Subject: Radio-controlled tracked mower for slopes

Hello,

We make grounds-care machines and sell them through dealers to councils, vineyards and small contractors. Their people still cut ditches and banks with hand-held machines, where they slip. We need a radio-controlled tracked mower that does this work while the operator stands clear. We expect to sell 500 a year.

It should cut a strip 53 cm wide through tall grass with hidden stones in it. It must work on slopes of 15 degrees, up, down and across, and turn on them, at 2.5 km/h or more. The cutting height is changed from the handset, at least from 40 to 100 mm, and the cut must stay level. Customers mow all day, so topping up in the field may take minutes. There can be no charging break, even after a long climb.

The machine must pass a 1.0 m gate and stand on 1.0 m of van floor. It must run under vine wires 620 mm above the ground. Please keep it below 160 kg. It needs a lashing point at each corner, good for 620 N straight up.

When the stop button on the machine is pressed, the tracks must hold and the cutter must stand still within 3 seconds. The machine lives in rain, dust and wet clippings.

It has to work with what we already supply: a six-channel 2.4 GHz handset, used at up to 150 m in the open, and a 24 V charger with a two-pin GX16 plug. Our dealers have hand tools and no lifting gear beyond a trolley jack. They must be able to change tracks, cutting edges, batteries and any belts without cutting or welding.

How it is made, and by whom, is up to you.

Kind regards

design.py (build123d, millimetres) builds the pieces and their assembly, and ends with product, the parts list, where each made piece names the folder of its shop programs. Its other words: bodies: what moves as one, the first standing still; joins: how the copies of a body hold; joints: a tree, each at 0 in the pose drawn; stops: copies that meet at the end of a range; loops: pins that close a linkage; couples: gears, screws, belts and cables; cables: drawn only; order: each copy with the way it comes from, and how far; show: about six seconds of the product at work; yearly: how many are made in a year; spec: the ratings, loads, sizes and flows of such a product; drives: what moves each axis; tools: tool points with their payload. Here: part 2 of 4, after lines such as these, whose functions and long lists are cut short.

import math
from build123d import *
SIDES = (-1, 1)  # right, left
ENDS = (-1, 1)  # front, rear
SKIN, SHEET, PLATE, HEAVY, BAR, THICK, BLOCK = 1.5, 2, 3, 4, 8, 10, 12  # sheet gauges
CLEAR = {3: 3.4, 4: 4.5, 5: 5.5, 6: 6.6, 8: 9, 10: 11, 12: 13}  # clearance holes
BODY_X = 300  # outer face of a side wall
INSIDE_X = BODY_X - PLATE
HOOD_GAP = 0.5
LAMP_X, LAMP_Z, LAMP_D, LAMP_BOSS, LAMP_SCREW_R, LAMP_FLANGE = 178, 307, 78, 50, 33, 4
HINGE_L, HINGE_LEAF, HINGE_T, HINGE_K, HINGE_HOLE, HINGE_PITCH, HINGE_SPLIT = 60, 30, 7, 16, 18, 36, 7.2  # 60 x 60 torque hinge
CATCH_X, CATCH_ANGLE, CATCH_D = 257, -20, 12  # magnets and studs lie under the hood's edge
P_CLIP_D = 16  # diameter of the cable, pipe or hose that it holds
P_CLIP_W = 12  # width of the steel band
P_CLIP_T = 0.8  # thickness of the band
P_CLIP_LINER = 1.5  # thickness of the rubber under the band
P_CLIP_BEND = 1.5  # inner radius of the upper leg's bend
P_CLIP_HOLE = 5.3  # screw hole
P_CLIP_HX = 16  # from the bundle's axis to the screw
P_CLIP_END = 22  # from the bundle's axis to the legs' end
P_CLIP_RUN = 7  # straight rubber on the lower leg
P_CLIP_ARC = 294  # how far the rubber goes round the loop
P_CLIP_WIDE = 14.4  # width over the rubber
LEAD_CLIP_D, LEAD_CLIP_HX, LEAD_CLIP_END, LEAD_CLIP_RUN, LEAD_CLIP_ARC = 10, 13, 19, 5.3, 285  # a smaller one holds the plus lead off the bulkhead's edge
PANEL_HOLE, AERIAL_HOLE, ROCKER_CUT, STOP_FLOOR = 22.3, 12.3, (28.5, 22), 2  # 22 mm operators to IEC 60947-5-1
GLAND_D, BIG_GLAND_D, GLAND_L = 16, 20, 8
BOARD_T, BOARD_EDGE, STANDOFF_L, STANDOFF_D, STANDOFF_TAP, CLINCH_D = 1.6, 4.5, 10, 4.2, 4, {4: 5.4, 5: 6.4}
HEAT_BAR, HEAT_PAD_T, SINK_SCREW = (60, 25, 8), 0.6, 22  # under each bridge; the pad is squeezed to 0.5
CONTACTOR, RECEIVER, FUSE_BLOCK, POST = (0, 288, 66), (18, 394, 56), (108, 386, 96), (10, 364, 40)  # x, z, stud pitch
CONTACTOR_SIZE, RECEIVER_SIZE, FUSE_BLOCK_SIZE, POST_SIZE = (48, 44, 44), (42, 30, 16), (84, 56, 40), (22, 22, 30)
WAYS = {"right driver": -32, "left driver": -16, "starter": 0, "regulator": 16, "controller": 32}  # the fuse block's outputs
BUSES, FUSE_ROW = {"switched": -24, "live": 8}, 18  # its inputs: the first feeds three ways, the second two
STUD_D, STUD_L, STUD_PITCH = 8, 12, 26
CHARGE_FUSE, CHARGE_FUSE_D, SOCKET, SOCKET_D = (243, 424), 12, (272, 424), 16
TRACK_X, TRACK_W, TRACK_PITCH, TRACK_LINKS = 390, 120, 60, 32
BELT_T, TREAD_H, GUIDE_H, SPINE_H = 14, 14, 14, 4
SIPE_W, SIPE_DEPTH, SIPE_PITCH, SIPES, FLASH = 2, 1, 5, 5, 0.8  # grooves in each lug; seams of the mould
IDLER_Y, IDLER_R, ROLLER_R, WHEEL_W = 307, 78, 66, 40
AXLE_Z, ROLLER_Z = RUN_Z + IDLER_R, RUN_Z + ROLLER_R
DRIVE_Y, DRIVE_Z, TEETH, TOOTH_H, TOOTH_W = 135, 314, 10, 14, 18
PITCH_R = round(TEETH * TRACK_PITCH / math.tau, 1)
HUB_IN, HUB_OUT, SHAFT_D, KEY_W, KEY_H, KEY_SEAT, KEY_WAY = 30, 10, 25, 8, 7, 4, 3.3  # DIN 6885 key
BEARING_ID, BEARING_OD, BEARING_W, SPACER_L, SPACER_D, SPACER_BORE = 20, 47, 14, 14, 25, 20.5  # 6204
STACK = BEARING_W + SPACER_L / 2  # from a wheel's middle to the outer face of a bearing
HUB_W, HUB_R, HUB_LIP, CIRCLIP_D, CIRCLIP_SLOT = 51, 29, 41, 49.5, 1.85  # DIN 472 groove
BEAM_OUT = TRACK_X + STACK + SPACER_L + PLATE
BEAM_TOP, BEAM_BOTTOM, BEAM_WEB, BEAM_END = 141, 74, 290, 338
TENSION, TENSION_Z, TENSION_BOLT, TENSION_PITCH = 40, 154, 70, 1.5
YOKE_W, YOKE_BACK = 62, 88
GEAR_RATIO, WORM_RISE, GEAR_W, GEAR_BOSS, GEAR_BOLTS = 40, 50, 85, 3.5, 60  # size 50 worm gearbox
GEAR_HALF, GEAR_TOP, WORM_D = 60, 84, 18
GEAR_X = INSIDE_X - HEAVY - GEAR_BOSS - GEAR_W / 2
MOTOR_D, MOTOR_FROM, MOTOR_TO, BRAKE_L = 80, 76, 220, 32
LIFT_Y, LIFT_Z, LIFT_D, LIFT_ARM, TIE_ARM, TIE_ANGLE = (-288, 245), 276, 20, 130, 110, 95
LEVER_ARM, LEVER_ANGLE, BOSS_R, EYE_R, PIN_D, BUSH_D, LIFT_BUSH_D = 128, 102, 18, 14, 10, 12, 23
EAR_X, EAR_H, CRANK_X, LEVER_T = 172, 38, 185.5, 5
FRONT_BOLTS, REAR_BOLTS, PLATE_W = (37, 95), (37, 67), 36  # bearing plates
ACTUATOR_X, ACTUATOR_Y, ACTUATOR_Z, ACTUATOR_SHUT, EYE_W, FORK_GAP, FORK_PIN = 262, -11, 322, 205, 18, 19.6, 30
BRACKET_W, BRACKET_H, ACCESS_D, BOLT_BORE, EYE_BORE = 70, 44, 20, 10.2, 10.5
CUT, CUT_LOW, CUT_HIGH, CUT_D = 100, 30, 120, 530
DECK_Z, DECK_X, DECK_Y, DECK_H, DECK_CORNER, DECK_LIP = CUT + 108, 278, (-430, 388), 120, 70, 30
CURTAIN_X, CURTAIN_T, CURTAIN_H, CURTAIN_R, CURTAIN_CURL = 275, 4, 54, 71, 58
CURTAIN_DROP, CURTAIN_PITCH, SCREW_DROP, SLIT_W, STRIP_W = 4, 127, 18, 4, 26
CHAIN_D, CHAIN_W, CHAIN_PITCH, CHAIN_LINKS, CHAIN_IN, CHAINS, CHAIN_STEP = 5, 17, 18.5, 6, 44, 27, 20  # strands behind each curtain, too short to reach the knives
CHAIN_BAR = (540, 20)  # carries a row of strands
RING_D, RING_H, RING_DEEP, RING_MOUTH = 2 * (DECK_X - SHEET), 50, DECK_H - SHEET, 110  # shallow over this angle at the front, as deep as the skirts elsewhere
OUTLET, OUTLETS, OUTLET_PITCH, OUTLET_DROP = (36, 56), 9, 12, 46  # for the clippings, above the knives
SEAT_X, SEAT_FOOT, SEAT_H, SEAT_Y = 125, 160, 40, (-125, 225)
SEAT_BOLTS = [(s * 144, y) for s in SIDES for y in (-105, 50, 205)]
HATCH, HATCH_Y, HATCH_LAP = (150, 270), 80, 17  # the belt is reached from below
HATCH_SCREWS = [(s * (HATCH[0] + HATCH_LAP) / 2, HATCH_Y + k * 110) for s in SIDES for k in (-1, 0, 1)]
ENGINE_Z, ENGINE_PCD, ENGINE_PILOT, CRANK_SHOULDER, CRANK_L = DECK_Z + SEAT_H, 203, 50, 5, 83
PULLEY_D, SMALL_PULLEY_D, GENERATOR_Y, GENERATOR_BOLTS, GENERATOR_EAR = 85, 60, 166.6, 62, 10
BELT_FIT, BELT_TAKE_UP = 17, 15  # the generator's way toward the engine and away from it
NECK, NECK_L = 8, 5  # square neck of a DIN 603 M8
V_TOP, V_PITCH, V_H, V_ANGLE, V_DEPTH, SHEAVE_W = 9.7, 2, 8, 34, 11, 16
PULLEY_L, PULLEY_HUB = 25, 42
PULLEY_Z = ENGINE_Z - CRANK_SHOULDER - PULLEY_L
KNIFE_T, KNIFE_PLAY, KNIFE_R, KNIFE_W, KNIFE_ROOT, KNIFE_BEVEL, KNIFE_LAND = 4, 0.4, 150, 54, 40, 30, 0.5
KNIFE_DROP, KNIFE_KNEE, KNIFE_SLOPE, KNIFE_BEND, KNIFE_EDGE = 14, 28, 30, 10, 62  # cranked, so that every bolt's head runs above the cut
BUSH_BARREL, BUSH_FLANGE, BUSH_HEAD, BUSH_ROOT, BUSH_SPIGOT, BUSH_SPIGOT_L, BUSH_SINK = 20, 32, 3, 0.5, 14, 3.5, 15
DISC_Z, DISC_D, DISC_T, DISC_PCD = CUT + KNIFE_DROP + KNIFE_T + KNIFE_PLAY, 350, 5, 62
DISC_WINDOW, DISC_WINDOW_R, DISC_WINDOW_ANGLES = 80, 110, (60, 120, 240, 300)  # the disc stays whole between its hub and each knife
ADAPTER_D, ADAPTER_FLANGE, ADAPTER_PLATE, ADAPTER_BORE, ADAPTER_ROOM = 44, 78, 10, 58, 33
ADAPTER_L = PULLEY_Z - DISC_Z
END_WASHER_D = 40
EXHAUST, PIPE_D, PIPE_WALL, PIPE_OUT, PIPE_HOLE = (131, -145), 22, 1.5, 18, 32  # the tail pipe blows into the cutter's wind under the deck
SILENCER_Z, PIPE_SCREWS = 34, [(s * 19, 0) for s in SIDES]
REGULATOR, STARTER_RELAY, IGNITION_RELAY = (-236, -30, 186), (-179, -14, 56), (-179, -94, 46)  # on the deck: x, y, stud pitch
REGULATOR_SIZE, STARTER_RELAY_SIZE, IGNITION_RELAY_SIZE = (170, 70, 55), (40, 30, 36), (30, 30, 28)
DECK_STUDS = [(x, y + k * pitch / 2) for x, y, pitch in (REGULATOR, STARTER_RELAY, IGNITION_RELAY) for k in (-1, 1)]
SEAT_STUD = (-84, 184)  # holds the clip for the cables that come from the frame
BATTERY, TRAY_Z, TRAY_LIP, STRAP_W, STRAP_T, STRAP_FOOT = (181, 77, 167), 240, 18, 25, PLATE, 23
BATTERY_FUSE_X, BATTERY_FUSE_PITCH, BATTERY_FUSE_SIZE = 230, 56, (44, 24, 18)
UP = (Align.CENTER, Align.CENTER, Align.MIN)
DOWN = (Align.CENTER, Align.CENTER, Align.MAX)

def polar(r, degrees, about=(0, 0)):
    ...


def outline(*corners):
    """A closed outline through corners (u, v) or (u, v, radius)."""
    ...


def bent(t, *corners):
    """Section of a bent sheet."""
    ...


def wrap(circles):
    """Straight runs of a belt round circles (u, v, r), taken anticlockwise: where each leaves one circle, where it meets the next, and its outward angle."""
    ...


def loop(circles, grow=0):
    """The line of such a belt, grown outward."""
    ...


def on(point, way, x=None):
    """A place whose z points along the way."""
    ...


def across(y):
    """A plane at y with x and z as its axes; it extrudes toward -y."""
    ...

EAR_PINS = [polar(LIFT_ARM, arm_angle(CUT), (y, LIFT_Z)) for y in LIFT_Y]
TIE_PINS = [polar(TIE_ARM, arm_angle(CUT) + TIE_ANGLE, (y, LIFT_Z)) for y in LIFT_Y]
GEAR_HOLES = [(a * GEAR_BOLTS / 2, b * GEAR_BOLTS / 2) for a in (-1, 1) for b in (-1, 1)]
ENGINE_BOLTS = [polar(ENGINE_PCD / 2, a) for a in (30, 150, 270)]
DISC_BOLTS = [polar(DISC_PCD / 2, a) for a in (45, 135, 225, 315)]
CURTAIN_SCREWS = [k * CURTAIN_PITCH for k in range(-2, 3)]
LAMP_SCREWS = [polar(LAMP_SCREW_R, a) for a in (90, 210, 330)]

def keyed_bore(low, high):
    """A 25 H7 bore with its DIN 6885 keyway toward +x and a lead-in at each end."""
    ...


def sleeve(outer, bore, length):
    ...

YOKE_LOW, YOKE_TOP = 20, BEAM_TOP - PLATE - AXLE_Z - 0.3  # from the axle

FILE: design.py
def make_yoke_back():
    """Joins the arms; the tension bolt pushes its horn, and its two tabs ride on the beam's web, so that it cannot swing down."""
    half, neck, horn = YOKE_W / 2, 17, TENSION_Z - AXLE_Z + 11
    tab = BEAM_TOP - AXLE_Z + 0.5
    side = [(half, -YOKE_LOW), (half, tab - BAR), (neck, tab - BAR, 2), (neck, tab, 2), (half, tab), (half, tab + BAR, 3), (neck, horn, 8)]
    with BuildPart() as back:
        with BuildSketch(across(BAR - YOKE_BACK)):
            add(outline(*side, *[(-u, *rest) for u, *rest in side[::-1]]))
        extrude(amount=BAR)
    return back.part


def make_end_washer():
    return sleeve(END_WASHER_D, CLEAR[10], BAR)


TRACK = [(DRIVE_Y, DRIVE_Z, PITCH_R), (-IDLER_Y, AXLE_Z, IDLER_R + BELT_T / 2), (IDLER_Y, AXLE_Z, IDLER_R + BELT_T / 2)]


def track_places(shift):
    """One place a pitch on the cord line: x across, y along, z outward. Without a shift the first lies on top of the sprocket."""
    line = loop(TRACK)
    first = line.param_at_point(polar(PITCH_R, 90, TRACK[0]))
    places = []
    for k in range(TRACK_LINKS):
        point, way = line @ ((u := (first + (k + shift) / TRACK_LINKS) % 1)), line % u
        places.append(Plane((0, point.X, point.Y), (1, 0, 0), (0, way.Y, -way.X)))
    return places


def make_track():
    """Rubber on steel cords: 120 x 60 x 32, with a pocket for each tooth and two rows of guide horns."""
    face, half = BELT_T / 2, TRACK_W / 2
    with BuildPart() as link:
        with BuildSketch(Plane.XY.offset(face + TREAD_H)):
            Polygon((15, -13), (24, -9), (25, -20), (32, -18), (32, -4), (46, 3), (57, 5), (57, 15), (44, 13), (15, -3), align=None)
        extrude(amount=-TREAD_H - 5, taper=-8)
        with BuildSketch(Plane.XY.offset(face + TREAD_H)):
            with Locations((41, 4)):
                with GridLocations(SIPE_PITCH, 0, SIPES, 1):
                    Rectangle(SIPE_W, TRACK_PITCH / 2)
        extrude(amount=-SIPE_DEPTH, mode=Mode.SUBTRACT)
        with BuildSketch(Plane.XY.offset(face + 5)):
            with Locations((48, -16)):
                Rectangle(18, 20)  # shoulder pad
        extrude(amount=-9, taper=-12)
        with BuildSketch(Plane.XY.offset(-face - GUIDE_H)):
            with Locations((WHEEL_W / 2 + 7, 0)):
                Rectangle(6, 8)
        extrude(amount=GUIDE_H + 2, taper=-13)
        mirror(about=Plane.YZ)
    with BuildPart() as track:
        for grow, width in ((face, half), (face + SPINE_H, 14), (face + SPINE_H + FLASH, FLASH / 2)):
            with BuildSketch(Plane.YZ):
                add(Face(loop(TRACK, grow)))
                add(Face(loop(TRACK, -face)), mode=Mode.SUBTRACT)
            extrude(amount=width, both=True)
        with Locations(*track_places(0.5)):
            add(link.part)
        with Locations(*[place.offset(face) for place in track_places(0)[1::3]]):
            Box(TRACK_W, FLASH, 2 * FLASH)  # seams between the mould's segments
        with Locations(*track_places(0)):
            with Locations((0, 0, -face - 3)):
                Box(TOOTH_W + 4, 30, TOOTH_H + 4, align=UP, mode=Mode.SUBTRACT)
            Box(8, 12, 2 * BELT_T, mode=Mode.SUBTRACT)  # lets the mud out
        with BuildSketch(Plane.XY):
            Rectangle(2 * TRACK_W, 4 * IDLER_Y)
        extrude(amount=-TREAD_H, mode=Mode.SUBTRACT)  # the tread flattens on the ground
    return track.part


# ---------------------------------------------------------------- lift
def arm(length, angle=0):
    """Outline of an arm from a lift shaft to a pin."""
    return Face(loop([(0, 0, BOSS_R), (*polar(length, angle), EYE_R)]))


def crank(t, eye, *arms):
    with BuildPart() as part:
        with BuildSketch(Plane.YZ):
            for length, angle in arms:
                add(arm(length, angle))
            Circle(LIFT_D / 2 + 0.15, mode=Mode.SUBTRACT)
            with Locations(*[polar(*a) for a in arms]):
                Circle(eye / 2, mode=Mode.SUBTRACT)  # H7, for an ISO 3547 bush or an ISO 7379 shoulder
        extrude(amount=t)
    return part.part


def make_bell_crank():
    return crank(BAR, BUSH_D, (LIFT_ARM, 0), (TIE_ARM, TIE_ANGLE))


def make_actuator_lever():
    return crank(LEVER_T, PIN_D, (LEVER_ARM, 0))


def make_lift_shaft():
    with BuildPart() as shaft:
        Cylinder(LIFT_D / 2, 2 * INSIDE_X - 1)
    return shaft.part


def make_tie_rod():
    length = LIFT_Y[1] - LIFT_Y[0]
    with BuildPart() as rod:
        with BuildSketch(Plane.YZ) as plan:
            with Locations((length / 2, 0)):
                Rectangle(length, BLOCK)
            with Locations((0, 0), (length, 0)):
                Circle(10)
            fillet(plan.vertices().filter_by(lambda corner: abs(abs(corner.Y) - BLOCK / 2) < 0.01), 10)
            with Locations((0, 0), (length, 0)):
                Circle(8 / 2, mode=Mode.SUBTRACT)  # tapped M8
        extrude(amount=BLOCK)
    return rod.part


def bearing_plate(bolts):
    with BuildPart() as plate:
        with BuildSketch():
            add(Face(loop([(0, 0, PLATE_W / 2), (bolts[1], 0, 12)])))
            Circle(LIFT_BUSH_D / 2, mode=Mode.SUBTRACT)  # H7, for an ISO 3547 bush
            with Locations(*[(x, 0) for x in bolts]):
                Circle(8 / 2, mode=Mode.SUBTRACT)  # tapped M8
        extrude(amount=THICK)
    return plate.part


def make_front_bearing_plate():
    return bearing_plate(FRONT_BOLTS)


def make_rear_bearing_plate():
    return bearing_plate(REAR_BOLTS)


EYE_SPACER_D, EYE_SPACER_L = 15, (BRACKET_W - 2 * HEAVY - EYE_W - 0.4) / 2


def make_eye_spacer():
    return sleeve(EYE_SPACER_D, EYE_BORE, EYE_SPACER_L)


def make_deck_ear():
    with BuildPart() as ear:
        with BuildSketch(Plane.YZ):
            add(outline((-22, 0), (12, 0), (12, EAR_H + 12, 11), (-12, EAR_H + 12, 11)))
            with Locations((0, EAR_H)):
                Circle(8 / 2, mode=Mode.SUBTRACT)  # tapped M8
        extrude(amount=BLOCK)
    return ear.part


# ---------------------------------------------------------------- deck and cutter
def make_deck():
    """A tunnel, open at both ends; its top lies on z = 0 and the cutter's axis is z."""
    front, back = DECK_Y
    corner = 2 * SHEET + 1
    with BuildPart() as deck:
        with BuildSketch(across(back - corner)):
            add(bent(SHEET, (DECK_X, -corner), (DECK_X, 0, SHEET), (-DECK_X, 0, SHEET), (-DECK_X, -corner)))
        extrude(amount=back - front - 2 * corner)
        with BuildSketch(Plane.YZ.offset(-DECK_X), Plane.YZ.offset(DECK_X - SHEET)):
            add(outline((front + 1, -corner), (front + 1, -DECK_H, DECK_CORNER), (back - 1, -DECK_H, DECK_CORNER), (back - 1, -corner)))
        extrude(amount=SHEET)
        with BuildSketch(Plane.YZ):
            add(bent(SHEET, (back, -DECK_LIP), (back, 0, SHEET), (front, 0, SHEET), (front, -DECK_LIP)))
        extrude(amount=DECK_X - corner, both=True)
        with BuildSketch():
            with Locations((0, HATCH_Y)):
                RectangleRounded(*HATCH, 20)
            with Locations(*HATCH_SCREWS):
                Circle(CLINCH_D[5] / 2)
            with Locations(*SEAT_BOLTS):
                Circle(CLEAR[8] / 2)
            with Locations(*DECK_STUDS):
                Circle(5 / 2)  # flush M5 studs
            with Locations(EXHAUST):
                Circle(PIPE_HOLE / 2)
        extrude(amount=-SHEET, mode=Mode.SUBTRACT)
        with BuildSketch(across(back)):
            with Locations(*[(x, -SCREW_DROP) for x in CURTAIN_SCREWS]):
                Circle(CLEAR[6] / 2)
        extrude(amount=back - front, mode=Mode.SUBTRACT)
    return deck.part


def make_belt_hatch():
    """One of two halves, which come off while the cutter stays on."""
    with BuildPart() as hatch:
        with BuildSketch():
            with Locations((0, HATCH_Y)):
                RectangleRounded(HATCH[0] + 2 * HATCH_LAP, HATCH[1] + 2 * HATCH_LAP, 20)
            Circle(ADAPTER_D / 2 + 4, mode=Mode.SUBTRACT)
            with Locations(*HATCH_SCREWS):
                Circle(CLEAR[5] / 2, mode=Mode.SUBTRACT)
            with Locations((0.25, HATCH_Y)):
                Rectangle(HATCH[0], 2 * HATCH[1], align=(Align.MIN, Align.CENTER), mode=Mode.INTERSECT)
        extrude(amount=SHEET / 2, both=True)
    return hatch.part


def ring_plane(degrees):
    """Touches the ring from outside, with y upward."""
    return Plane(polar(RING_D / 2, degrees), polar(1, degrees + 90), polar(1, degrees))


def make_cutter_ring():
    """Rolled from strip, with its seam at the front. It guards the knives at the rear and sides, and is welded to both skirts, which it props."""
    corner, low, gap, mouth = 15, -RING_DEEP, 0.2, RING_MOUTH - 10  # the mouth's rounded ends are cut on their own
    with BuildPart() as ring:
        with BuildSketch(Plane.XZ.rotated((0, 0, gap / 2 - 90))):
            with Locations((RING_D / 2, 0)):
                Rectangle(SHEET, RING_DEEP, align=(Align.MAX, Align.MAX))
        revolve(axis=Axis.Z, revolution_arc=360 - gap)
        with BuildSketch(Plane.XZ.rotated((0, 0, -90 - mouth / 2))):
            with Locations((RING_D / 2, -RING_H)):
                Rectangle(4 * SHEET, RING_DEEP, align=(Align.CENTER, Align.MAX))
        revolve(axis=Axis.Z, revolution_arc=mouth, mode=Mode.SUBTRACT)
        for s in SIDES:  # ends of the mouth
            with BuildSketch(ring_plane(-90 + s * RING_MOUTH / 2)):
                add(outline(*[(s * u, *rest) for u, *rest in ((-2 * corner, -RING_H), (0, -RING_H, corner), (0, low, corner), (2 * corner, low), (2 * corner, low - 5), (-2 * corner, low - 5))]))
            extrude(amount=4 * SHEET, both=True, mode=Mode.SUBTRACT)
        with BuildSketch(ring_plane(0), ring_plane(180)):
            RectangleRounded(72, 6, SHEET)  # clears the deck's folds
        extrude(amount=4 * SHEET, both=True, mode=Mode.SUBTRACT)
        with BuildSketch(*[ring_plane(90 + (k - (OUTLETS - 1) / 2) * OUTLET_PITCH) for k in range(OUTLETS)]):
            with Locations((0, -OUTLET_DROP)):
                RectangleRounded(*OUTLET, 8)
        extrude(amount=4 * SHEET, both=True, mode=Mode.SUBTRACT)
    return ring.part


def make_curtain():
    """Hangs from z = 0 with its back on y = 0, and curls under toward +y."""
    r = CURTAIN_R + CURTAIN_T
    knee = -CURTAIN_H - r * math.tan(math.radians(CURTAIN_CURL / 2))
    with BuildPart() as curtain:
        with BuildSketch(Plane.YZ):
            add(bent(CURTAIN_T, (-CURTAIN_T, 0), (-CURTAIN_T, knee, CURTAIN_R), polar(r, 180 + CURTAIN_CURL, (CURTAIN_R, -CURTAIN_H))))
        extrude(amount=CURTAIN_X, both=True)
        with BuildSketch(Plane.XZ):
            with Locations(*[(x, CURTAIN_DROP - SCREW_DROP) for x in CURTAIN_SCREWS]):
                Circle(CLEAR[6] / 2)
            with Locations(*[(x + CURTAIN_PITCH / 2, -STRIP_W - 4 - r) for x in CURTAIN_SCREWS[:-1]]):
                SlotOverall(2 * r, SLIT_W, rotation=90)
        extrude(amount=r, both=True, mode=Mode.SUBTRACT)
    return curtain.part


def make_curtain_strip():
    with BuildPart() as strip:
        with BuildSketch(Plane.XZ):
            RectangleRounded(2 * CURTAIN_X, STRIP_W, 2)
            with Locations(*[(x, 0) for x in CURTAIN_SCREWS]):
                Circle(CLEAR[6] / 2, mode=Mode.SUBTRACT)
        extrude(amount=SHEET)
    return strip.part


def make_chain_guard():
    """A row of strands on a flat bar, whose top lies on z = 0. The links bite 0.5 into each other, so that it is drawn as one body."""
    inside = CHAIN_PITCH - 0.5
    with BuildPart() as strand:
        for k in range(CHAIN_LINKS + 1):
            with BuildSketch((Plane.XZ, Plane.YZ)[k % 2]):
                with Locations((0, -k * CHAIN_PITCH)):
                    SlotOverall(inside + 2 * CHAIN_D, CHAIN_W, rotation=90)
                    SlotOverall(inside, CHAIN_W - 2 * CHAIN_D, rotation=90, mode=Mode.SUBTRACT)
            extrude(amount=CHAIN_D / 2, both=True)
        Box(2 * CHAIN_W, 2 * CHAIN_W, 2 * CHAIN_W, align=UP, mode=Mode.SUBTRACT)
    with BuildPart() as guard:
        Box(*CHAIN_BAR, SHEET, align=DOWN)
        with Locations(*[Location(((k - (CHAINS - 1) / 2) * CHAIN_STEP, 0, 0), (0, 0, 90 * (k % 2))) for k in range(CHAINS)]):
            add(strand.part)
    return guard.part


def make_engine_seat():
    """A hat section, closed at both ends; the generator's belt runs under it."""
    leg, under, corner = SEAT_X - PLATE, SEAT_H - PLATE, 2 * PLATE + 1
    with BuildPart() as seat:
        with BuildSketch(Plane.YZ):
            add(bent(PLATE, (SEAT_Y[1] + corner, 2), (SEAT_Y[1] + corner, SEAT_H, PLATE), (SEAT_Y[0] - corner, SEAT_H, PLATE), (SEAT_Y[0] - corner, 2)))
        extrude(amount=SEAT_X - corner, both=True)
        with BuildSketch(across(SEAT_Y[1])):
            add(bent(PLATE, (-SEAT_FOOT, 0), (-leg, 0, PLATE), (-leg, under, PLATE), (leg, under, PLATE), (leg, 0, PLATE), (SEAT_FOOT, 0)))
        extrude(amount=SEAT_Y[1] - SEAT_Y[0])
        with BuildSketch():
            Circle(ENGINE_PILOT / 2 + 0.25)
            with Locations(*ENGINE_BOLTS, *SEAT_BOLTS):
                Circle(CLEAR[8] / 2)
            with Locations(SEAT_STUD):
                Circle(5 / 2)
            with Locations((0, GENERATOR_Y + (BELT_TAKE_UP - BELT_FIT) / 2)):  # the generator slides here, to fit the belt and to tension it
                SlotCenterToCenter(BELT_FIT + BELT_TAKE_UP, SMALL_PULLEY_D + 7, rotation=90)
                with Locations(*[(s * GENERATOR_BOLTS, 0) for s in SIDES]):
                    RectangleRounded(NECK + 0.5, BELT_FIT + BELT_TAKE_UP + NECK + 2, 1)  # keeps the bolt from turning
        extrude(amount=SEAT_H, mode=Mode.SUBTRACT)
    return seat.part


def v_groove(pitch_d, middle):
    """Half section of the belt's groove."""
    top, flank = pitch_d / 2 + V_PITCH, V_DEPTH * math.tan(math.radians(V_ANGLE / 2))
    return [(top, middle - V_TOP / 2), (top - V_DEPTH, middle - V_TOP / 2 + flank), (top - V_DEPTH, middle + V_TOP / 2 - flank), (top, middle + V_TOP / 2)]


def make_crank_pulley():
    top = PULLEY_D / 2 + V_PITCH
    with BuildPart() as pulley:
        with BuildSketch(Plane.XZ):
            add(outline((0, 0), (top, 0), *v_groove(PULLEY_D, SHEAVE_W / 2), (top, SHEAVE_W), (PULLEY_HUB / 2, SHEAVE_W), (PULLEY_HUB / 2, PULLEY_L), (0, PULLEY_L)))
        revolve(axis=Axis.Z)
        add(keyed_bore(0, PULLEY_L), mode=Mode.SUBTRACT)
    return pulley.part


def make_blade_adapter():
    """Its spigot centres the disc; the central bolt draws it up against the pulley."""
    r, flange, top = ADAPTER_D / 2, ADAPTER_FLANGE / 2, DISC_T + ADAPTER_PLATE
    with BuildPart() as adapter:
        with BuildSketch(Plane.XZ):
            add(outline((ADAPTER_ROOM / 2, 0), (r - 0.5, 0), (r, 0.5), (r, DISC_T), (flange, DISC_T), (flange, top), (r, top, 2), (r, ADAPTER_L), (0, ADAPTER_L),
                        (0, ADAPTER_L - ADAPTER_BORE), (ADAPTER_ROOM / 2, ADAPTER_L - ADAPTER_BORE)))
        revolve(axis=Axis.Z)
        add(keyed_bore(ADAPTER_L - ADAPTER_BORE - 1, ADAPTER_L), mode=Mode.SUBTRACT)
        with Locations(*DISC_BOLTS):
            Cylinder(8 / 2, top, align=UP, mode=Mode.SUBTRACT)  # tapped M8
    return adapter.part


def disc_blank():
    with BuildPart() as disc:
        with BuildSketch():
            Circle(DISC_D / 2)
            Circle(ADAPTER_D / 2 + 0.15, mode=Mode.SUBTRACT)
            with Locations(*DISC_BOLTS):
                Circle(CLEAR[8] / 2, mode=Mode.SUBTRACT)
            with Locations(*[polar(DISC_WINDOW_R, angle) for angle in DISC_WINDOW_ANGLES]):
                Circle(DISC_WINDOW / 2, mode=Mode.SUBTRACT)
        extrude(amount=DISC_T)
    return disc.part


def make_cutter_disc():
    with BuildPart() as disc:
        add(disc_blank())
        with Locations(*[on((s * KNIFE_R, 0, 0), (0, 0, -1)) for s in SIDES]):
            CounterSinkHole(BUSH_SPIGOT / 2, BUSH_SINK / 2, counter_sink_angle=90)  # H7, for the knife's bush
    return disc.part


def knife_blank():
    tip, half, root = CUT_D / 2 - KNIFE_R, KNIFE_W / 2, KNIFE_ROOT / 2
    foot = KNIFE_KNEE + KNIFE_DROP / math.tan(math.radians(KNIFE_SLOPE))
    with BuildPart() as knife:
        with BuildSketch(Plane.XZ):
            add(bent(KNIFE_T, (-root, KNIFE_DROP), (KNIFE_KNEE, KNIFE_DROP, KNIFE_BEND), (foot, 0, KNIFE_BEND), (tip, 0)))
        extrude(amount=half, both=True)
        with BuildSketch():
            add(outline((-root, -root, root - 1), (KNIFE_EDGE, -root, 5), (KNIFE_EDGE + 7, -half), (tip, -half), (tip, half), (KNIFE_EDGE + 7, half), (KNIFE_EDGE, root, 5), (-root, root, root - 1)))
            with Locations((-KNIFE_R, 0)):
                Circle(CUT_D / 2 - 0.1, mode=Mode.INTERSECT)
            Circle(BUSH_BARREL / 2 + 0.3, mode=Mode.SUBTRACT)
        extrude(amount=KNIFE_DROP + KNIFE_T, mode=Mode.INTERSECT)
    return knife.part


def make_knife():
    """About its pivot, tip toward +x, with the cut on z = 0; the leading edge is ground."""
    half, slope = KNIFE_W / 2, (KNIFE_T - KNIFE_LAND) / math.tan(math.radians(KNIFE_BEVEL))
    with BuildPart() as knife:
        add(knife_blank())
        with BuildSketch(Plane.YZ):
            add(outline((-half, KNIFE_LAND), (-half, KNIFE_T), (slope - half, KNIFE_T)))
        extrude(amount=CUT_D / 2 - KNIFE_R, mode=Mode.SUBTRACT)
    return knife.part


def make_knife_bush():
    """Its spigot sits in the disc and takes the knife's pull, so that the bolt only clamps."""
    barrel, spigot, shoulder = BUSH_BARREL / 2, BUSH_SPIGOT / 2 - 0.01, KNIFE_T + KNIFE_PLAY
    top = shoulder + BUSH_SPIGOT_L
    with BuildPart() as bush:
        with BuildSketch(Plane.XZ):
            add(outline((BOLT_BORE / 2, -BUSH_HEAD), (BUSH_FLANGE / 2, -BUSH_HEAD), (BUSH_FLANGE / 2, 0), (barrel, 0, BUSH_ROOT), (barrel, shoulder), (spigot, shoulder, BUSH_ROOT),
                        (spigot, top - 0.5), (spigot - 0.5, top), (BOLT_BORE / 2, top)))
        revolve(axis=Axis.Z)
    return bush.part


PIPE_L = ENGINE_Z + SILENCER_Z - DECK_Z + PIPE_OUT


def make_tail_pipe():
    return sleeve(PIPE_D, PIPE_D - 2 * PIPE_WALL, PIPE_L)


def make_pipe_flange():
    with BuildPart() as flange:
        with BuildSketch():
            add(Face(loop([(*PIPE_SCREWS[0], 7), (0, 0, 15)])))
            mirror(about=Plane.YZ)
            Circle(PIPE_D / 2 + 0.15, mode=Mode.SUBTRACT)
            with Locations(*PIPE_SCREWS):
                Circle(CLEAR[5] / 2, mode=Mode.SUBTRACT)
        extrude(amount=PLATE)
    return flange.part


# ---------------------------------------------------------------- bought units
def make_gear_case():
    """Worm gearbox about its output axis, x; the worm lies above and points to the rear."""
    with BuildPart() as case:
        with BuildSketch(Plane.YZ):
            add(outline((-GEAR_HALF, -GEAR_HALF, 10), (GEAR_HALF, -GEAR_HALF, 10), (GEAR_HALF, GEAR_TOP, 10), (-GEAR_HALF, GEAR_TOP, 10)))
        extrude(amount=GEAR_W / 2, both=True)
        with Locations(*[(x, 0, GEAR_TOP) for x in range(-30, 31, 10)]):
            Box(4, 2 * GEAR_HALF, 10, mode=Mode.SUBTRACT)  # cooling ribs
        with Locations(Plane.YZ):
            Cylinder(50, GEAR_W + 2 * GEAR_BOSS)
        with BuildSketch(across(GEAR_HALF - 10)):
            with Locations((0, WORM_RISE)):
                Circle(MOTOR_D / 2 - 1)
        extrude(amount=GEAR_HALF - 10 - MOTOR_FROM)
        with Locations(Plane.YZ):
            Cylinder(WORM_RISE - WORM_D / 2 + 1, 30, mode=Mode.SUBTRACT)
            Cylinder(15.05, 2 * GEAR_W, mode=Mode.SUBTRACT)
        with Locations(on((0, -40, WORM_RISE), (0, 1, 0))):
            Cylinder(WORM_D / 2 + 0.05, 2 * GEAR_W, align=UP, mode=Mode.SUBTRACT)
        with Locations(*[on((s * (GEAR_W / 2 + GEAR_BOSS), y, z), (s, 0, 0)) for s in SIDES for y, z in GEAR_HOLES]):
            Cylinder(8 / 2, 18, align=DOWN, mode=Mode.SUBTRACT)
    return case.part


def keyseat(z, length):
    """A closed keyway on the +x side of a 25 mm shaft."""
    with BuildPart() as seat:
        with BuildSketch(Plane.YZ.offset(SHAFT_D / 2 - KEY_SEAT)):
            with Locations((0, z)):
                SlotOverall(length, KEY_W, rotation=90)
        extrude(amount=KEY_H)
    return seat.part


SPROCKET_KEY, CRANK_KEY = (32, (HUB_OUT - HUB_IN) / 2), (63, -41)  # length, middle
OUTPUT_END = HUB_OUT - 0.5


def make_gear_output():
    """Output shaft with its worm wheel, about the sprocket's middle."""
    wheel_at, wheel_r = GEAR_X - TRACK_X, WORM_RISE - WORM_D / 2 - 0.5
    with BuildPart() as shaft:
        with BuildSketch(Plane.XZ):
            add(outline((0, wheel_at - 44), (15, wheel_at - 44), (15, wheel_at - 14.9), (wheel_r, wheel_at - 14.9), (wheel_r, wheel_at + 14.9), (15, wheel_at + 14.9), (15, -HUB_IN),
                        (SHAFT_D / 2, -HUB_IN), (SHAFT_D / 2, OUTPUT_END - 0.5), (SHAFT_D / 2 - 0.5, OUTPUT_END), (5, OUTPUT_END), (5, OUTPUT_END - 26), (0, OUTPUT_END - 26)))
        revolve(axis=Axis.Z)
        add(keyseat(*SPROCKET_KEY[::-1]), mode=Mode.SUBTRACT)
    return shaft.part


def make_motor_can():
    """Along z, from the gearbox's output axis; the terminal box lies toward +y."""
    with BuildPart() as can:
        with Locations((0, 0, MOTOR_FROM)):
            Cylinder(MOTOR_D / 2, MOTOR_TO - MOTOR_FROM, align=UP)
        chamfer(can.edges().group_by(Axis.Z)[-1], 3)
        with Locations((0, MOTOR_D / 2 + 5, MOTOR_FROM + 22)):
            Box(34, 26, 40)
        with Locations((0, 0, MOTOR_FROM + 10)):
            Cylinder(30.5, MOTOR_TO - MOTOR_FROM - 22, align=UP, mode=Mode.SUBTRACT)
        Cylinder(9.05, MOTOR_TO, align=UP, mode=Mode.SUBTRACT)
    return can.part


def make_motor_rotor():
    """Armature and worm on one shaft, which ends in the brake."""
    with BuildPart() as rotor:
        with Locations((0, 0, -39.9)):
            Cylinder(WORM_D / 2, MOTOR_TO + 60, align=UP)
        with Locations((0, 0, MOTOR_FROM + 14)):
            Cylinder(30, MOTOR_TO - MOTOR_FROM - 30, align=UP)
    return rotor.part


def make_motor_brake():
    with BuildPart() as brake:
        with Locations((0, 0, MOTOR_TO)):
            Cylinder(38, BRAKE_L, align=UP)
            chamfer(brake.edges().group_by(Axis.Z)[-1], 2)
            Cylinder(9.05, 20.2, align=UP, mode=Mode.SUBTRACT)
    return brake.part


ACTUATOR_OFF, ACTUATOR_ROD = 38, 20


def make_actuator_case():
    """About its rear pin, y; the rod points to +z and the motor lies toward -x."""
    with BuildPart() as case:
        with BuildSketch(Plane.XY.offset(14)):
            with Locations((-ACTUATOR_OFF / 2, 0)):
                SlotCenterToCenter(ACTUATOR_OFF, 44)
        extrude(amount=30)
        fillet(case.edges().group_by(Axis.Z)[0] + case.edges().group_by(Axis.Z)[-1], 2.5)
        with BuildSketch(Plane.XZ):
            add(outline((-10, 15), (-10, -10, 9), (10, -10, 9), (10, 15)))
            Circle(PIN_D / 2 + 0.1, mode=Mode.SUBTRACT)
        extrude(amount=EYE_W / 2, both=True)
        with Locations((0, 0, 44)):
            Cylinder(16.5, ACTUATOR_SHUT - 66, align=UP)
            with Locations((-ACTUATOR_OFF, 0)):
                Cylinder(17, 58, align=UP)
            Cylinder(ACTUATOR_ROD / 2 + 0.1, ACTUATOR_SHUT, align=UP, mode=Mode.SUBTRACT)
    return case.part


def make_actuator_rod():
    """About its front pin."""
    with BuildPart() as rod:
        with Locations((0, 0, 10)):
            Cylinder(ACTUATOR_ROD / 2, ACTUATOR_SHUT - 35, align=DOWN)
        chamfer(rod.edges().group_by(Axis.Z)[-1], 1.5)
        with Locations(*[(0, s * (EYE_W / 2 + 1), 0) for s in SIDES]):
            Box(ACTUATOR_ROD, 2, 40, mode=Mode.SUBTRACT)
        with Locations(Plane.XZ):
            Cylinder(PIN_D / 2 + 0.1, 2 * EYE_W, mode=Mode.SUBTRACT)
    return rod.part


CASE_R, CASE_H, BARREL_Z, HEAD_Y, SHROUD_R, SHROUD_H = 100, 130, 72, -220, 125, 70  # engine
PORT_X, PORT_Y = 60, -176
FLYWHEEL_R, SHOE_ANGLE, SHOE_Z, SHOE_H, SOLENOID_R = 85, 200, CASE_H + 12, 22, 148


def make_engine_block():
    """About the crankshaft, its flange on z = 0; the cylinder points to the nose."""
    with BuildPart() as block:
        with BuildSketch():
            Circle(CASE_R)
            with Locations(*ENGINE_BOLTS):
                Circle(13)
        extrude(amount=22)
        Cylinder(CASE_R - 6, CASE_H, align=UP)
        Cylinder(ENGINE_PILOT / 2, PLATE, align=DOWN)
        with Locations(on((0, -60, BARREL_Z), (0, -1, 0), (1, 0, 0))):
            Cylinder(44, 100, align=UP)
            with Locations(*[(0, 0, z) for z in range(42, 125, 9)]):
                Box(116, 104, 3)  # fins
            with Locations((0, 0, 100)):
                Box(88, 84, 32, align=UP)
        with BuildSketch(across(HEAD_Y + 28)):
            with Locations((0, BARREL_Z)):
                RectangleRounded(84, 76, 14)
        extrude(amount=28, taper=8)  # valve cover
        with Locations(on((0, PORT_Y, BARREL_Z), (1, 0, 0))):
            Cylinder(14, 2 * PORT_X)
        with Locations((144, 5, 24)):
            Cylinder(9, 150, align=UP)  # oil filler, clear of shroud and tank
            Box(60, 14, 14, align=(Align.MAX, Align.CENTER, Align.MIN))
        with Locations((0, 0, 14)):
            Cylinder(CASE_R - 14, CASE_H - 26, align=UP, mode=Mode.SUBTRACT)
        Cylinder(15.05, 4 * CASE_H, mode=Mode.SUBTRACT)
        with Locations(*ENGINE_BOLTS):
            Cylinder(8 / 2, 20, align=UP, mode=Mode.SUBTRACT)
    return block.part


def make_crankshaft():
    with BuildPart() as shaft:
        with BuildSketch(Plane.XZ):
            add(outline((0, 32 - CRANK_L), (5, 32 - CRANK_L), (5, -CRANK_L), (SHAFT_D / 2 - 0.5, -CRANK_L), (SHAFT_D / 2, 0.5 - CRANK_L), (SHAFT_D / 2, -CRANK_SHOULDER), (15, -CRANK_SHOULDER),
                        (15, 14.1), (48, 14.1), (48, 36), (15, 36), (15, 92), (48, 92), (48, CASE_H - 12.1), (15, CASE_H - 12.1), (15, CASE_H + 8), (FLYWHEEL_R, CASE_H + 8), (FLYWHEEL_R, CASE_H + 38), (20, CASE_H + 44), (0, CASE_H + 44)))
        revolve(axis=Axis.Z)
        add(keyseat(*CRANK_KEY[::-1]), mode=Mode.SUBTRACT)
    return shaft.part


def make_engine_shroud():
    """Fan shroud with the recoil starter and its handle."""
    top = CASE_H + SHROUD_H
    with BuildPart() as shroud:
        with BuildSketch(Plane.XY.offset(CASE_H)):
            add(Face(loop([(0, 0, SHROUD_R), (0, -130, 66)])))
        extrude(amount=SHROUD_H)
        fillet(shroud.edges().group_by(Axis.Z)[-1], 22)
        with Locations((0, 0, top)):
            Cone(92, 80, 34, align=UP)
            with Locations(on((-84, -20, 16), (-1, 0, 0))):
                Cylinder(7, 34, align=UP)
                with Locations((0, 0, 34)):
                    Box(16, 16, 14, align=UP)
        with Locations((0, 0, CASE_H)):
            Cylinder(FLYWHEEL_R + 3, SHROUD_H + 14, align=UP, mode=Mode.SUBTRACT)
        add(make_flywheel_brake(), mode=Mode.SUBTRACT)
        with BuildSketch(Plane.XY.offset(top)):
            with PolarLocations(54, 18):
                SlotOverall(40, 6)
        extrude(amount=34, mode=Mode.SUBTRACT)
    return shroud.part


def make_flywheel_brake():
    """A spring presses its shoe on the flywheel, 12 N m; a solenoid holds it off while the engine may run. With 0.08 kg m2, the cutter stands in 2.3 s."""
    with BuildPart() as brake:
        with BuildSketch(Plane.XY.offset(SHOE_Z)):
            with PolarLocations(0, 1, start_angle=SHOE_ANGLE):
                Rectangle(SOLENOID_R, 30, align=(Align.MIN, Align.CENTER))
            Circle(FLYWHEEL_R + 0.05, mode=Mode.SUBTRACT)
        extrude(amount=SHOE_H)
        with Locations((*polar(SOLENOID_R, SHOE_ANGLE), SHOE_Z - 6)):
            Cylinder(18, 48, align=UP)
    return brake.part


def make_fuel_tank():
    """1.5 litres, round the back of the shroud."""
    with BuildPart() as tank:
        with BuildSketch(Plane.XY.offset(CASE_H + 4)):
            add(outline((-150, 40, 10), (150, 40, 10), (150, 155, 60), (-150, 155, 60)))
            Circle(SHROUD_R, mode=Mode.SUBTRACT)
        extrude(amount=SHROUD_H + 10)
        with Locations((-108, 116, CASE_H + SHROUD_H + 14)):
            Cylinder(24, 20, align=UP)
    return tank.part


def make_silencer():
    with BuildPart() as silencer:
        with Locations((EXHAUST[0], -105, SILENCER_Z)):
            Box(70, 130, 92, align=UP)
        fillet(silencer.edges(), 8)
        with Locations(on((PORT_X, PORT_Y, BARREL_Z), (1, 0, 0))):
            Cylinder(12, 54, align=UP)
        with Locations(on((114, PORT_Y, BARREL_Z), (0, 1, 0))):
            Cylinder(15, 34)
        with Locations((*EXHAUST, SILENCER_Z)):
            Cylinder(PIPE_D / 2 - PIPE_WALL, 40, align=UP, mode=Mode.SUBTRACT)  # outlet
            with Locations(*PIPE_SCREWS):
                Cylinder(5 / 2, 10, align=UP, mode=Mode.SUBTRACT)
    return silencer.part


def make_air_cleaner():
    """Carburettor, throttle servo and filter box."""
    with BuildPart() as cleaner:
        with Locations((-136, -140, 84)):
            Box(56, 120, 88)
        fillet(cleaner.edges(), 10)
        with Locations(on((-PORT_X, PORT_Y, BARREL_Z), (-1, 0, 0))):
            Cylinder(13, 50, align=UP)
        with Locations((-82, PORT_Y, BARREL_Z)):
            Cylinder(18, 44, align=DOWN)
            Box(20, 40, 42, align=UP)
    return cleaner.part


def make_starter():
    with BuildPart() as starter:
        with Locations((-128, 10, 28)):
            Cylinder(28, CASE_H - 28, align=UP)
        chamfer(starter.edges().group_by(Axis.Z)[0], 4)
        with Locations((-105, 10, CASE_H)):
            Box(40, 40, 24, align=DOWN)
        Cylinder(CASE_R - 6, CASE_H, align=UP, mode=Mode.SUBTRACT)
    return starter.part


GENERATOR_D, GENERATOR_H = 96, 115

def make_generator_case():
    with BuildPart() as case:
        with BuildSketch():
            Circle(GENERATOR_D / 2)
            SlotCenterToCenter(2 * GENERATOR_BOLTS, 24)
        extrude(amount=GENERATOR_EAR)
        Cylinder(GENERATOR_D / 2, GENERATOR_H, align=UP)
        chamfer(case.edges().group_by(Axis.Z)[-1], 5)
        with PolarLocations(GENERATOR_D / 2, 20):
            with Locations((0, 0, 62)):
                Box(8, 6, 76, mode=Mode.SUBTRACT)
        with Locations((0, 0, 14)):
            Cylinder(30.5, GENERATOR_H - 28, align=UP, mode=Mode.SUBTRACT)
        Cylinder(7.55, GENERATOR_H - 4, align=UP, mode=Mode.SUBTRACT)
        with Locations(*[(s * GENERATOR_BOLTS, 0) for s in SIDES]):
            Cylinder(11.5 / 2, GENERATOR_EAR, align=UP, mode=Mode.SUBTRACT)
    return case.part


def make_generator_rotor():
    low, top = PULLEY_Z - ENGINE_Z, SMALL_PULLEY_D / 2 + V_PITCH
    with BuildPart() as rotor:
        with BuildSketch(Plane.XZ):
            add(outline((0, low), (top, low), *v_groove(SMALL_PULLEY_D, low + SHEAVE_W / 2), (top, low + SHEAVE_W), (7.5, low + SHEAVE_W), (7.5, 14.1), (30, 14.1),
                        (30, GENERATOR_H - 14.1), (7.5, GENERATOR_H - 14.1), (7.5, GENERATOR_H - 5), (0, GENERATOR_H - 5)))
        revolve(axis=Axis.Z)
    return rotor.part


def make_v_belt():
    pulleys = [(0, 0, PULLEY_D / 2), (0, GENERATOR_Y, SMALL_PULLEY_D / 2)]
    start, end, out = wrap(pulleys)[0]
    low = V_TOP / 2 - V_H * math.tan(math.radians(V_ANGLE / 2))
    with BuildPart() as belt:
        with BuildSketch(Plane(start, polar(1, out), Vector(end) - Vector(start))):
            add(outline((V_PITCH, -V_TOP / 2), (V_PITCH, V_TOP / 2), (V_PITCH - V_H, low), (V_PITCH - V_H, -low)))
        sweep(path=loop(pulleys))
    return belt.part


def make_battery():
    with BuildPart() as battery:
        Box(*BATTERY, align=UP)
        fillet(battery.edges().filter_by(Axis.Y).group_by(Axis.Z)[-1], 3)
        with Locations(*[(s * (BATTERY[0] / 2 - 11), BATTERY[1] / 2 - 11, BATTERY[2]) for s in SIDES]):
            Box(22, 22, 14, align=DOWN, mode=Mode.SUBTRACT)
            with Locations((0, 0, -14)):
                Box(12, 3, 12, align=UP)  # terminal
    return battery.part


def make_lamp_housing():
    """Its flange lies on z = 0; the visor is at +y."""
    with BuildPart() as housing:
        with BuildSketch(Plane.XZ):
            add(outline((0, -14), (LAMP_BOSS / 2, -14), (LAMP_BOSS / 2, 0), (LAMP_D / 2, 0), (LAMP_D / 2, LAMP_FLANGE, 2), (28.5, LAMP_FLANGE), (27, 28), (24, 28), (24, 6), (0, 6)))
        revolve(axis=Axis.Z)
        with BuildSketch(Plane.YZ):
            add(outline((-30, 9), (-8, 12), (22, 28), (-30, 28)))
        extrude(amount=LAMP_D / 2, both=True, mode=Mode.SUBTRACT)
        with Locations(*LAMP_SCREWS):
            Hole(CLEAR[4] / 2)
    return housing.part


def make_lamp_lens():
    with BuildPart() as lens:
        with Locations((0, 0, 6)):
            Cylinder(23.9, 2.5, align=UP)
        with Locations((0, 0, 7), *[(*polar(14, a), 7) for a in range(30, 390, 60)]):
            Cone(6.5, 3.5, 3, align=UP)  # one optic for each LED
    return lens.part


def make_stop_guard():
    with BuildPart() as guard:
        with BuildSketch(Plane.XZ):
            add(outline((PANEL_HOLE / 2, 0), (33, 0), (35, 38), (32.5, 38), (30.5, STOP_FLOOR), (PANEL_HOLE / 2, STOP_FLOOR)))
        revolve(axis=Axis.Z)
        with BuildSketch(Plane.XZ):
            add(outline((-25, 38), (-22, 14, 6), (22, 14, 6), (25, 38)))
        extrude(amount=40, mode=Mode.SUBTRACT)
    return guard.part


def make_stop_body():
    with BuildPart() as body:
        Cylinder(14.75, 11, align=UP)
        fillet(body.edges().group_by(Axis.Z)[-1], 1.2)
        Cylinder(22 / 2, 46, align=DOWN)  # holds the contacts and their terminals
        with Locations((0, 0, 11)):
            Cylinder(9.1, 12, mode=Mode.SUBTRACT)
    return body.part


def make_stop_head():
    with BuildPart() as head:
        with Locations((0, 0, 20)):
            Cylinder(19, 14, align=UP)
        fillet(head.edges().group_by(Axis.Z)[-1], 6)
        with Locations((0, 0, 10)):
            Cylinder(9, 12, align=UP)
    return head.part


def make_signal_body():
    with BuildPart() as body:
        Cylinder(14.5, 6, align=UP)
        Cylinder(22 / 2, 42, align=DOWN)
    return body.part


def make_signal_lens():
    with BuildPart() as lens:
        with Locations((0, 0, 6)):
            Cylinder(14.5, 12, align=UP)
        fillet(lens.edges().group_by(Axis.Z)[-1], 3)
    return lens.part


def make_aerial():
    with BuildPart() as aerial:
        Cylinder(23, 24, align=UP)
        fillet(aerial.edges().group_by(Axis.Z)[-1], 3)
        Cylinder(12 / 2, 14, align=DOWN)
    return aerial.part


def make_rocker_switch():
    length, width = ROCKER_CUT
    with BuildPart() as switch:
        Box(length + 4, width + 4, 5, align=UP)
        chamfer(switch.faces().sort_by(Axis.Z)[-1].edges(), 1)
        Box(length - 0.3, width - 0.3, 17, align=DOWN)
        with BuildSketch(Plane.XZ):
            add(outline((-12, 5), (12, 5), (11, 12), (0, 8), (-11, 7)))  # the rocker, under its rain cap
            for s in SIDES:  # snap wedges
                add(outline((s * (length / 2 - 0.2), -SHEET), (s * (length / 2 + 0.5), -SHEET - 0.1), (s * (length / 2 - 0.2), -11)))
        extrude(amount=width / 2 - 2, both=True)
        with Locations((0, 0, -17)):
            with GridLocations(10, 11, 2, 2):
                Box(0.8, 6.3, 9, align=DOWN)
    return switch.part


def panel_fitting(thread, head, height, depth):
    with BuildPart() as fitting:
        Cylinder(head / 2, height, align=UP)
        chamfer(fitting.edges().group_by(Axis.Z)[-1], 1)
        Cylinder(thread / 2, depth, align=DOWN)
    return fitting.part


def make_charge_fuse():
    return panel_fitting(CHARGE_FUSE_D, 15, 9, 25)


def make_charging_socket():
    return panel_fitting(SOCKET_D, 20, 8, 14)


def cable_gland(m, d):
    """With a thread of m; its seal is closed on a cable of d."""
    with BuildPart() as gland:
        add(hexagon(m + 3, 15))
        with Locations((0, 0, 15)):
            Cone(m / 2 + 1, m / 2 - 1.8, 8, align=UP)
        Cylinder(m / 2, GLAND_L, align=DOWN)
        Hole(d / 2)
    return gland.part


def p_clip_band(d, screw, end):
    r, b = d / 2 + P_CLIP_LINER + P_CLIP_T / 2, P_CLIP_BEND + P_CLIP_T / 2  # to the middle of the band: the loop, the upper leg's bend
    zl, zu = r + P_CLIP_T / 2, 1.5 * P_CLIP_T + 0.2
    fall = math.asin((zl - zu - b) / (r + b))
    xb = (r + b) * math.cos(fall)
    deg = math.degrees(fall)
    with BuildPart() as band:
        with BuildLine(Plane.XZ) as path:
            Line((end, P_CLIP_T / 2), (0, P_CLIP_T / 2))
            CenterArc((0, zl), r, -90, -270 - deg)
            CenterArc((xb, zu + b), b, 180 - deg, 90 + deg)
            Line((xb, zu), (end, zu))
        with BuildSketch(Plane(origin=(end, 0, P_CLIP_T / 2), x_dir=(0, 1, 0), z_dir=(-1, 0, 0))):
            Rectangle(P_CLIP_W, P_CLIP_T)
        sweep(path=path.line)
        with Locations((screw, 0)):
            Cylinder(P_CLIP_HOLE / 2, 10, mode=Mode.SUBTRACT)
        fillet(band.edges().filter_by(Axis.Z).group_by(Axis.X)[-1], 0.4 * P_CLIP_W)  # the legs' rounded ends
    return band.part


def p_clip_liner(d, straight, arc):
    r = d / 2 + P_CLIP_LINER  # the band's inside
    zl = r + P_CLIP_T
    with BuildPart() as liner:
        with BuildSketch(Plane.YZ) as channel:  # a channel that grips the band's edges
            with Locations((0, (P_CLIP_T + P_CLIP_LINER - 0.8) / 2)):
                Rectangle(P_CLIP_WIDE, P_CLIP_T + P_CLIP_LINER + 0.8)
            with Locations((0, P_CLIP_T / 2)):
                Rectangle(P_CLIP_W + 0.1, P_CLIP_T + 0.1, mode=Mode.SUBTRACT)
            with Locations((0, -0.5)):
                Rectangle(P_CLIP_W - 4, 1.2, mode=Mode.SUBTRACT)
        extrude(amount=straight)
        revolve(channel.sketch, axis=Axis((0, 0, zl), (0, 1, 0)), revolution_arc=arc)
        split(bisect_by=Plane.XY)  # the screw presses the lips flat on the face below
    return liner.part


def make_p_clip_band():
    return p_clip_band(P_CLIP_D, P_CLIP_HX, P_CLIP_END)


def make_p_clip_liner():
    return p_clip_liner(P_CLIP_D, P_CLIP_RUN, P_CLIP_ARC)


def make_lead_clip_band():
    return p_clip_band(LEAD_CLIP_D, LEAD_CLIP_HX, LEAD_CLIP_END)


def make_lead_clip_liner():
    return p_clip_liner(LEAD_CLIP_D, LEAD_CLIP_RUN, LEAD_CLIP_ARC)


UNIT_FOOT = 3


def boxed_unit(pitch, size, screw=4):
    """A module on a foot with two screw holes."""
    with BuildPart() as unit:
        with BuildSketch():
            SlotCenterToCenter(pitch, 2 * screw + 2)
        extrude(amount=UNIT_FOOT)
        Box(*size, align=UP)
        with Locations(*[(s * pitch / 2, 0, UNIT_FOOT) for s in SIDES]):
            Hole(CLEAR[screw] / 2)
    return unit.part


def make_contactor():
    with BuildPart() as contactor:
        add(boxed_unit(CONTACTOR[2], CONTACTOR_SIZE))
        with Locations(*[(0, s * STUD_PITCH / 2, CONTACTOR_SIZE[2]) for s in SIDES]):
            Cylinder(STUD_D / 2, STUD_L, align=UP)
    return contactor.part


def make_negative_post():
    with BuildPart() as post:
        add(boxed_unit(POST[2], POST_SIZE))
        with Locations((0, 0, POST_SIZE[2])):
            Cylinder(STUD_D / 2, 2 * STUD_L, align=UP)
    return post.part


def make_fuse_block():
    with BuildPart() as block:
        add(boxed_unit(FUSE_BLOCK[2], FUSE_BLOCK_SIZE))
        with Locations(*[(x, FUSE_ROW, FUSE_BLOCK_SIZE[2]) for x in WAYS.values()]):
            Cylinder(5 / 2, STUD_L, align=UP)
        with Locations(*[(x, -FUSE_ROW, FUSE_BLOCK_SIZE[2]) for x in BUSES.values()]):
            Cylinder(STUD_D / 2, 2 * STUD_L, align=UP)
    return block.part


def make_starter_relay():
    with BuildPart() as relay:
        add(boxed_unit(STARTER_RELAY[2], STARTER_RELAY_SIZE, 5))
        with Locations(*[(s * STUD_PITCH / 2, 0, STARTER_RELAY_SIZE[2]) for s in SIDES]):
            Cylinder(6 / 2, STUD_L, align=UP)
    return relay.part


def make_ignition_relay():
    return boxed_unit(IGNITION_RELAY[2], IGNITION_RELAY_SIZE, 5)


def make_battery_fuse():
    return boxed_unit(BATTERY_FUSE_PITCH, BATTERY_FUSE_SIZE)


def make_lamp_plug():
    """Parts the lamps' lead when the nose comes off; its foot is like the fuse's."""
    return boxed_unit(BATTERY_FUSE_PITCH, BATTERY_FUSE_SIZE)


def make_receiver():
    return boxed_unit(RECEIVER[2], RECEIVER_SIZE)


def make_regulator():
    """Finned, but for the head with its terminals at +x."""
    with BuildPart() as regulator:
        add(boxed_unit(REGULATOR[2], REGULATOR_SIZE, 5))
        with Locations((-17, 0, REGULATOR_SIZE[2])):
            with GridLocations(10, 0, 13, 1):
                Box(7, REGULATOR_SIZE[1], 32, align=DOWN, mode=Mode.SUBTRACT)
    return regulator.part


def make_thermal_pad():
    with BuildPart() as pad:
        Box(*HEAT_BAR[:2], HEAT_PAD_T, align=UP)
        Hole(CLEAR[3] / 2)
    return pad.part


HINGE_SINK, SUNK_HEAD = 12.8, 13.44  # ISO 10642 M6


def hinge_leaf(side, low, high):
    """Open flat about its pin, y; the backs lie at z = -HINGE_K / 2."""
    r = HINGE_K / 2
    with BuildPart() as leaf:
        with Locations((side * (HINGE_LEAF + r + 1) / 2, 0, -r)):
            Box(HINGE_LEAF - r - 1, HINGE_L, HINGE_T, align=UP)
        with Locations((side * (r + 2) / 2, (low + high) / 2, -r)):
            Box(r + 2, high - low, HINGE_T, align=UP)
        with Locations(on((0, low, 0), (0, 1, 0))):
            Cylinder(r, high - low, align=UP)
        with Locations(*[(side * HINGE_HOLE, k * HINGE_PITCH / 2, HINGE_T - r) for k in (-1, 1)]):
            CounterSinkHole(6.4 / 2, HINGE_SINK / 2, counter_sink_angle=90)
    return leaf.part


def make_hinge_fixed_leaf():
    with BuildPart() as leaf:
        add(hinge_leaf(1, -HINGE_L / 2, HINGE_SPLIT))
        with Locations(Plane.XZ):
            Cylinder(4, HINGE_L - 1)
    return leaf.part


def make_hinge_moving_leaf():
    with BuildPart() as leaf:
        add(hinge_leaf(-1, HINGE_SPLIT + 0.2, HINGE_L / 2))
        with Locations(Plane.XZ):
            Cylinder(4.02, HINGE_L, mode=Mode.SUBTRACT)
    return leaf.part


def make_magnet_catch():
    with BuildPart() as catch:
        Cylinder(CATCH_D / 2 + 1.5, HOOD_GAP - 0.05, align=UP)
        Cylinder(CATCH_D / 2, 14, align=DOWN)
    return catch.part


# ---------------------------------------------------------------- standard parts
HEX = {4: (7, 2.8), 5: (8, 3.5), 6: (10, 4), 8: (13, 5.3), 10: (16, 6.4), 12: (18, 7.5)}  # across flats, head height
BUTTON = {4: (7.6, 2.2, 2.5), 5: (9.5, 2.75, 3), 6: (10.5, 3.3, 4), 8: (14, 4.4, 5)}  # head, height, key
LOCK_NUT = {4: (3.2, 5), 5: (4.7, 6.2), 6: (5.2, 7), 8: (6.8, 9.2), 10: (8.4, 11.4)}  # hexagon, whole height
THIN_NUT = 2.5  # of panel fittings
WASHER = {6: (6.4, 12, 1.6), 8: (8.4, 16, 1.6), 10: (10.5, 20, 2), 12: (13, 24, 2.5)}


def hexagon(flats, height):
    with BuildPart() as part:
        with BuildSketch():
            RegularPolygon(flats / 2, 6, major_radius=False)
        extrude(amount=height)
        Cone(flats / 2 + 1.7 * height, flats / 2 - 0.1, height, align=UP, mode=Mode.INTERSECT)
    return part.part


def hex_bolt(d, length):
    with BuildPart() as bolt:
        add(hexagon(*HEX[d]))
        Cylinder(d / 2, length, align=DOWN)
        chamfer(bolt.edges().group_by(Axis.Z)[0], 0.6)
    return bolt.part


def button_screw(d, length):
    head, height, key = BUTTON[d]
    with BuildPart() as screw:
        with BuildSketch(Plane.XZ):
            add(outline((0, -length), (d / 2 - 0.5, -length), (d / 2, 0.5 - length), (d / 2, 0), (head / 2, 0), (head / 2, 0.15 * height), (0.36 * head, height, 0.7 * height), (0, height)))
        revolve(axis=Axis.Z)
        with BuildSketch(Plane.XY.offset(height)):
            RegularPolygon(key / 2, 6, major_radius=False)
        extrude(amount=-0.7 * height, mode=Mode.SUBTRACT)
    return screw.part


def board_screw(length):
    with BuildPart() as screw:
        Cylinder(2.8, 2.4, align=UP)
        fillet(screw.edges().group_by(Axis.Z)[-1], 1.3)
        Cylinder(3 / 2, length, align=DOWN)
    return screw.part


def carriage_bolt(length):
    """DIN 603 M8."""
    with BuildPart() as bolt:
        with BuildSketch(Plane.XZ):
            add(outline((0, -length), (3.4, -length), (4, 0.6 - length), (4, -NECK), (3.6, -NECK), (3.6, 0), (10, 0), (10, 0.5), (5, 4.5, 9), (0, 4.5)))
        revolve(axis=Axis.Z)
        Box(NECK, NECK, NECK_L, align=DOWN)
    return bolt.part


def make_weld_nut():
    """DIN 928 M5."""
    with BuildPart() as part:
        Box(9, 9, 4.2, align=UP)
        Hole(5 / 2)
    return part.part


def sunk_screw(d, length):
    with BuildPart() as screw:
        with BuildSketch(Plane.XZ):
            add(outline((0, -length), (d / 2 - 0.6, -length), (d / 2, 0.6 - length), (d / 2, (d - SUNK_HEAD) / 2), (SUNK_HEAD / 2, 0), (0, 0)))
        revolve(axis=Axis.Z)
        with BuildSketch():
            RegularPolygon(4 / 2, 6, major_radius=False)
        extrude(amount=-2.5, mode=Mode.SUBTRACT)
    return screw.part


SHOULDER = {6: (5, 9.5, 3.9, 2.4, 10, 4.5, 3), 10: (8, 13, 6.2, 2.8, 16, 7, 5)}  # ISO 7379: thread and its length, neck and its length, head and its height, key


def shoulder_screw(d, length):
    m, tip, neck, undercut, head, height, key = SHOULDER[d]
    r, top = d / 2 - 0.015, length + height
    with BuildPart() as screw:
        with BuildSketch(Plane.XZ):
            add(outline((0, -tip), (m / 2 - 0.6, -tip), (m / 2, 0.6 - tip), (m / 2, -undercut), (neck / 2, -undercut), (neck / 2, 0), (r, 0), (r, length),
                        (head / 2, length), (head / 2, top - 0.6), (head / 2 - 0.6, top), (0, top)))
        revolve(axis=Axis.Z)
        with BuildSketch(Plane.XY.offset(top)):
            RegularPolygon(key / 2, 6, major_radius=False)
        extrude(amount=-0.55 * height, mode=Mode.SUBTRACT)
    return screw.part


def flush_stud(d):
    with BuildPart() as stud:
        Cylinder(d / 2, 12, align=UP)
        chamfer(stud.edges().group_by(Axis.Z)[-1], 0.12 * d)
    return stud.part


def make_standoff():
    """Blind, so that no water follows its thread into the box."""
    with BuildPart() as standoff:
        Cylinder(STANDOFF_D / 2, STANDOFF_L, align=UP)
        with Locations((0, 0, STANDOFF_L)):
            Hole(3 / 2, STANDOFF_TAP)
    return standoff.part


def nut(d, flats, height, collar=0):
    with BuildPart() as part:
        add(hexagon(flats, height))
        if collar:
            with Locations((0, 0, height)):
                Cone(0.47 * flats, 0.4 * flats, collar - height, align=UP)
        Hole(d / 2)
    return part.part


def lock_nut(d):
    return nut(d, HEX[d][0], *LOCK_NUT[d])


def washer(d):
    bore, outside, t = WASHER[d]
    return sleeve(outside, bore, t)


def clinch_nut(d):
    with BuildPart() as part:
        Cylinder({4: 7.9, 5: 8.7}[d] / 2, 2, align=UP)
        Cylinder(CLINCH_D[d] / 2, 0.9, align=DOWN)
        Hole(d / 2)
    return part.part


def flanged_bush(bore, outside, flange, length):
    wall = (outside - bore) / 2
    with BuildPart() as bush:
        Cylinder(outside / 2, length - wall, align=DOWN)
        chamfer(bush.edges().group_by(Axis.Z)[0], 0.3)
        Cylinder(flange / 2, wall, align=UP)
        Hole(bore / 2 + 0.03)
    return bush.part


def make_circlip():
    r = CIRCLIP_D / 2
    with BuildPart() as ring:
        with BuildSketch():
            Circle(r)
            with Locations((0, -0.9)):
                Circle(r - 3.5, mode=Mode.SUBTRACT)
            with Locations((0, 3.8 - r)):
                Rectangle(17, 5.2)
                Rectangle(7.3, 12, mode=Mode.SUBTRACT)
                with GridLocations(12.3, 0, 2, 1):
                    Circle(1.25, mode=Mode.SUBTRACT)
            Circle(r, mode=Mode.INTERSECT)
        extrude(amount=1.75)
    return ring.part


def key(length):
    """Lies in a shaft about z, on its +x side."""
    with BuildPart() as part:
        with BuildSketch(Plane.YZ.offset(SHAFT_D / 2 - KEY_SEAT)):
            SlotOverall(length, KEY_W, rotation=90)
        extrude(amount=KEY_H)
    return part.part


# ---------------------------------------------------------------- places
X, Y, Z = Vector(1, 0, 0), Vector(0, 1, 0), Vector(0, 0, 1)


def at_side(s, x, yz, way=1):
    """On one side, x from the middle, with z pointing outboard (way 1) or inboard."""
    return on((s * x, *yz), X * (s * way), Z)


def flat_at(s, x, t, yz=(0, 0), angle=0):
    """A plate that is built from x = 0 to t, set with its inboard face at x."""
    return Location((x if s > 0 else -x - t, *yz), (angle, 0, 0))


def facing(y, xz, way=1):
    return on((xz[0], y, xz[1]), Y * way, X)


def level(xy, z, way=1):
    return on((*xy, z), Z * way, X)


IDLERS = [(s, end) for s in SIDES for end in ENDS]
STATIONS = [(s, (end * IDLER_Y, AXLE_Z)) for s, end in IDLERS] + [(s, (0, ROLLER_Z)) for s in SIDES]
WHEELS = [at_side(s, TRACK_X, yz) for s, yz in STATIONS]
BEARINGS = [w * Pos(0, 0, z) for w in WHEELS for z in (-STACK, SPACER_L / 2)]
AXLE_ENDS = [place for s, yz in STATIONS for place in (at_side(s, BEAM_OUT, yz), at_side(s, BODY_X, yz, -1))]
YOKES = [Location((s * TRACK_X, end * IDLER_Y, AXLE_Z), (0, 0, 90 - 90 * end)) for s, end in IDLERS]
SPROCKETS = [at_side(s, TRACK_X, (DRIVE_Y, DRIVE_Z)) for s in SIDES]
MOTORS = [on((s * GEAR_X, DRIVE_Y, DRIVE_Z + WORM_RISE), Y, -X) for s in SIDES]
PIVOTS = [(s, pin) for pins in (EAR_PINS, TIE_PINS) for pin in pins for s in SIDES]
LIFT_ENDS = [(s, end, y, INSIDE_X - THICK - (SHEET if end < 0 else 0)) for y, end in zip(LIFT_Y, ENDS) for s in SIDES]
BEARING_PLATES = [on((s * x, y, LIFT_Z), X * s, Y * end) for s, end, y, x in LIFT_ENDS]
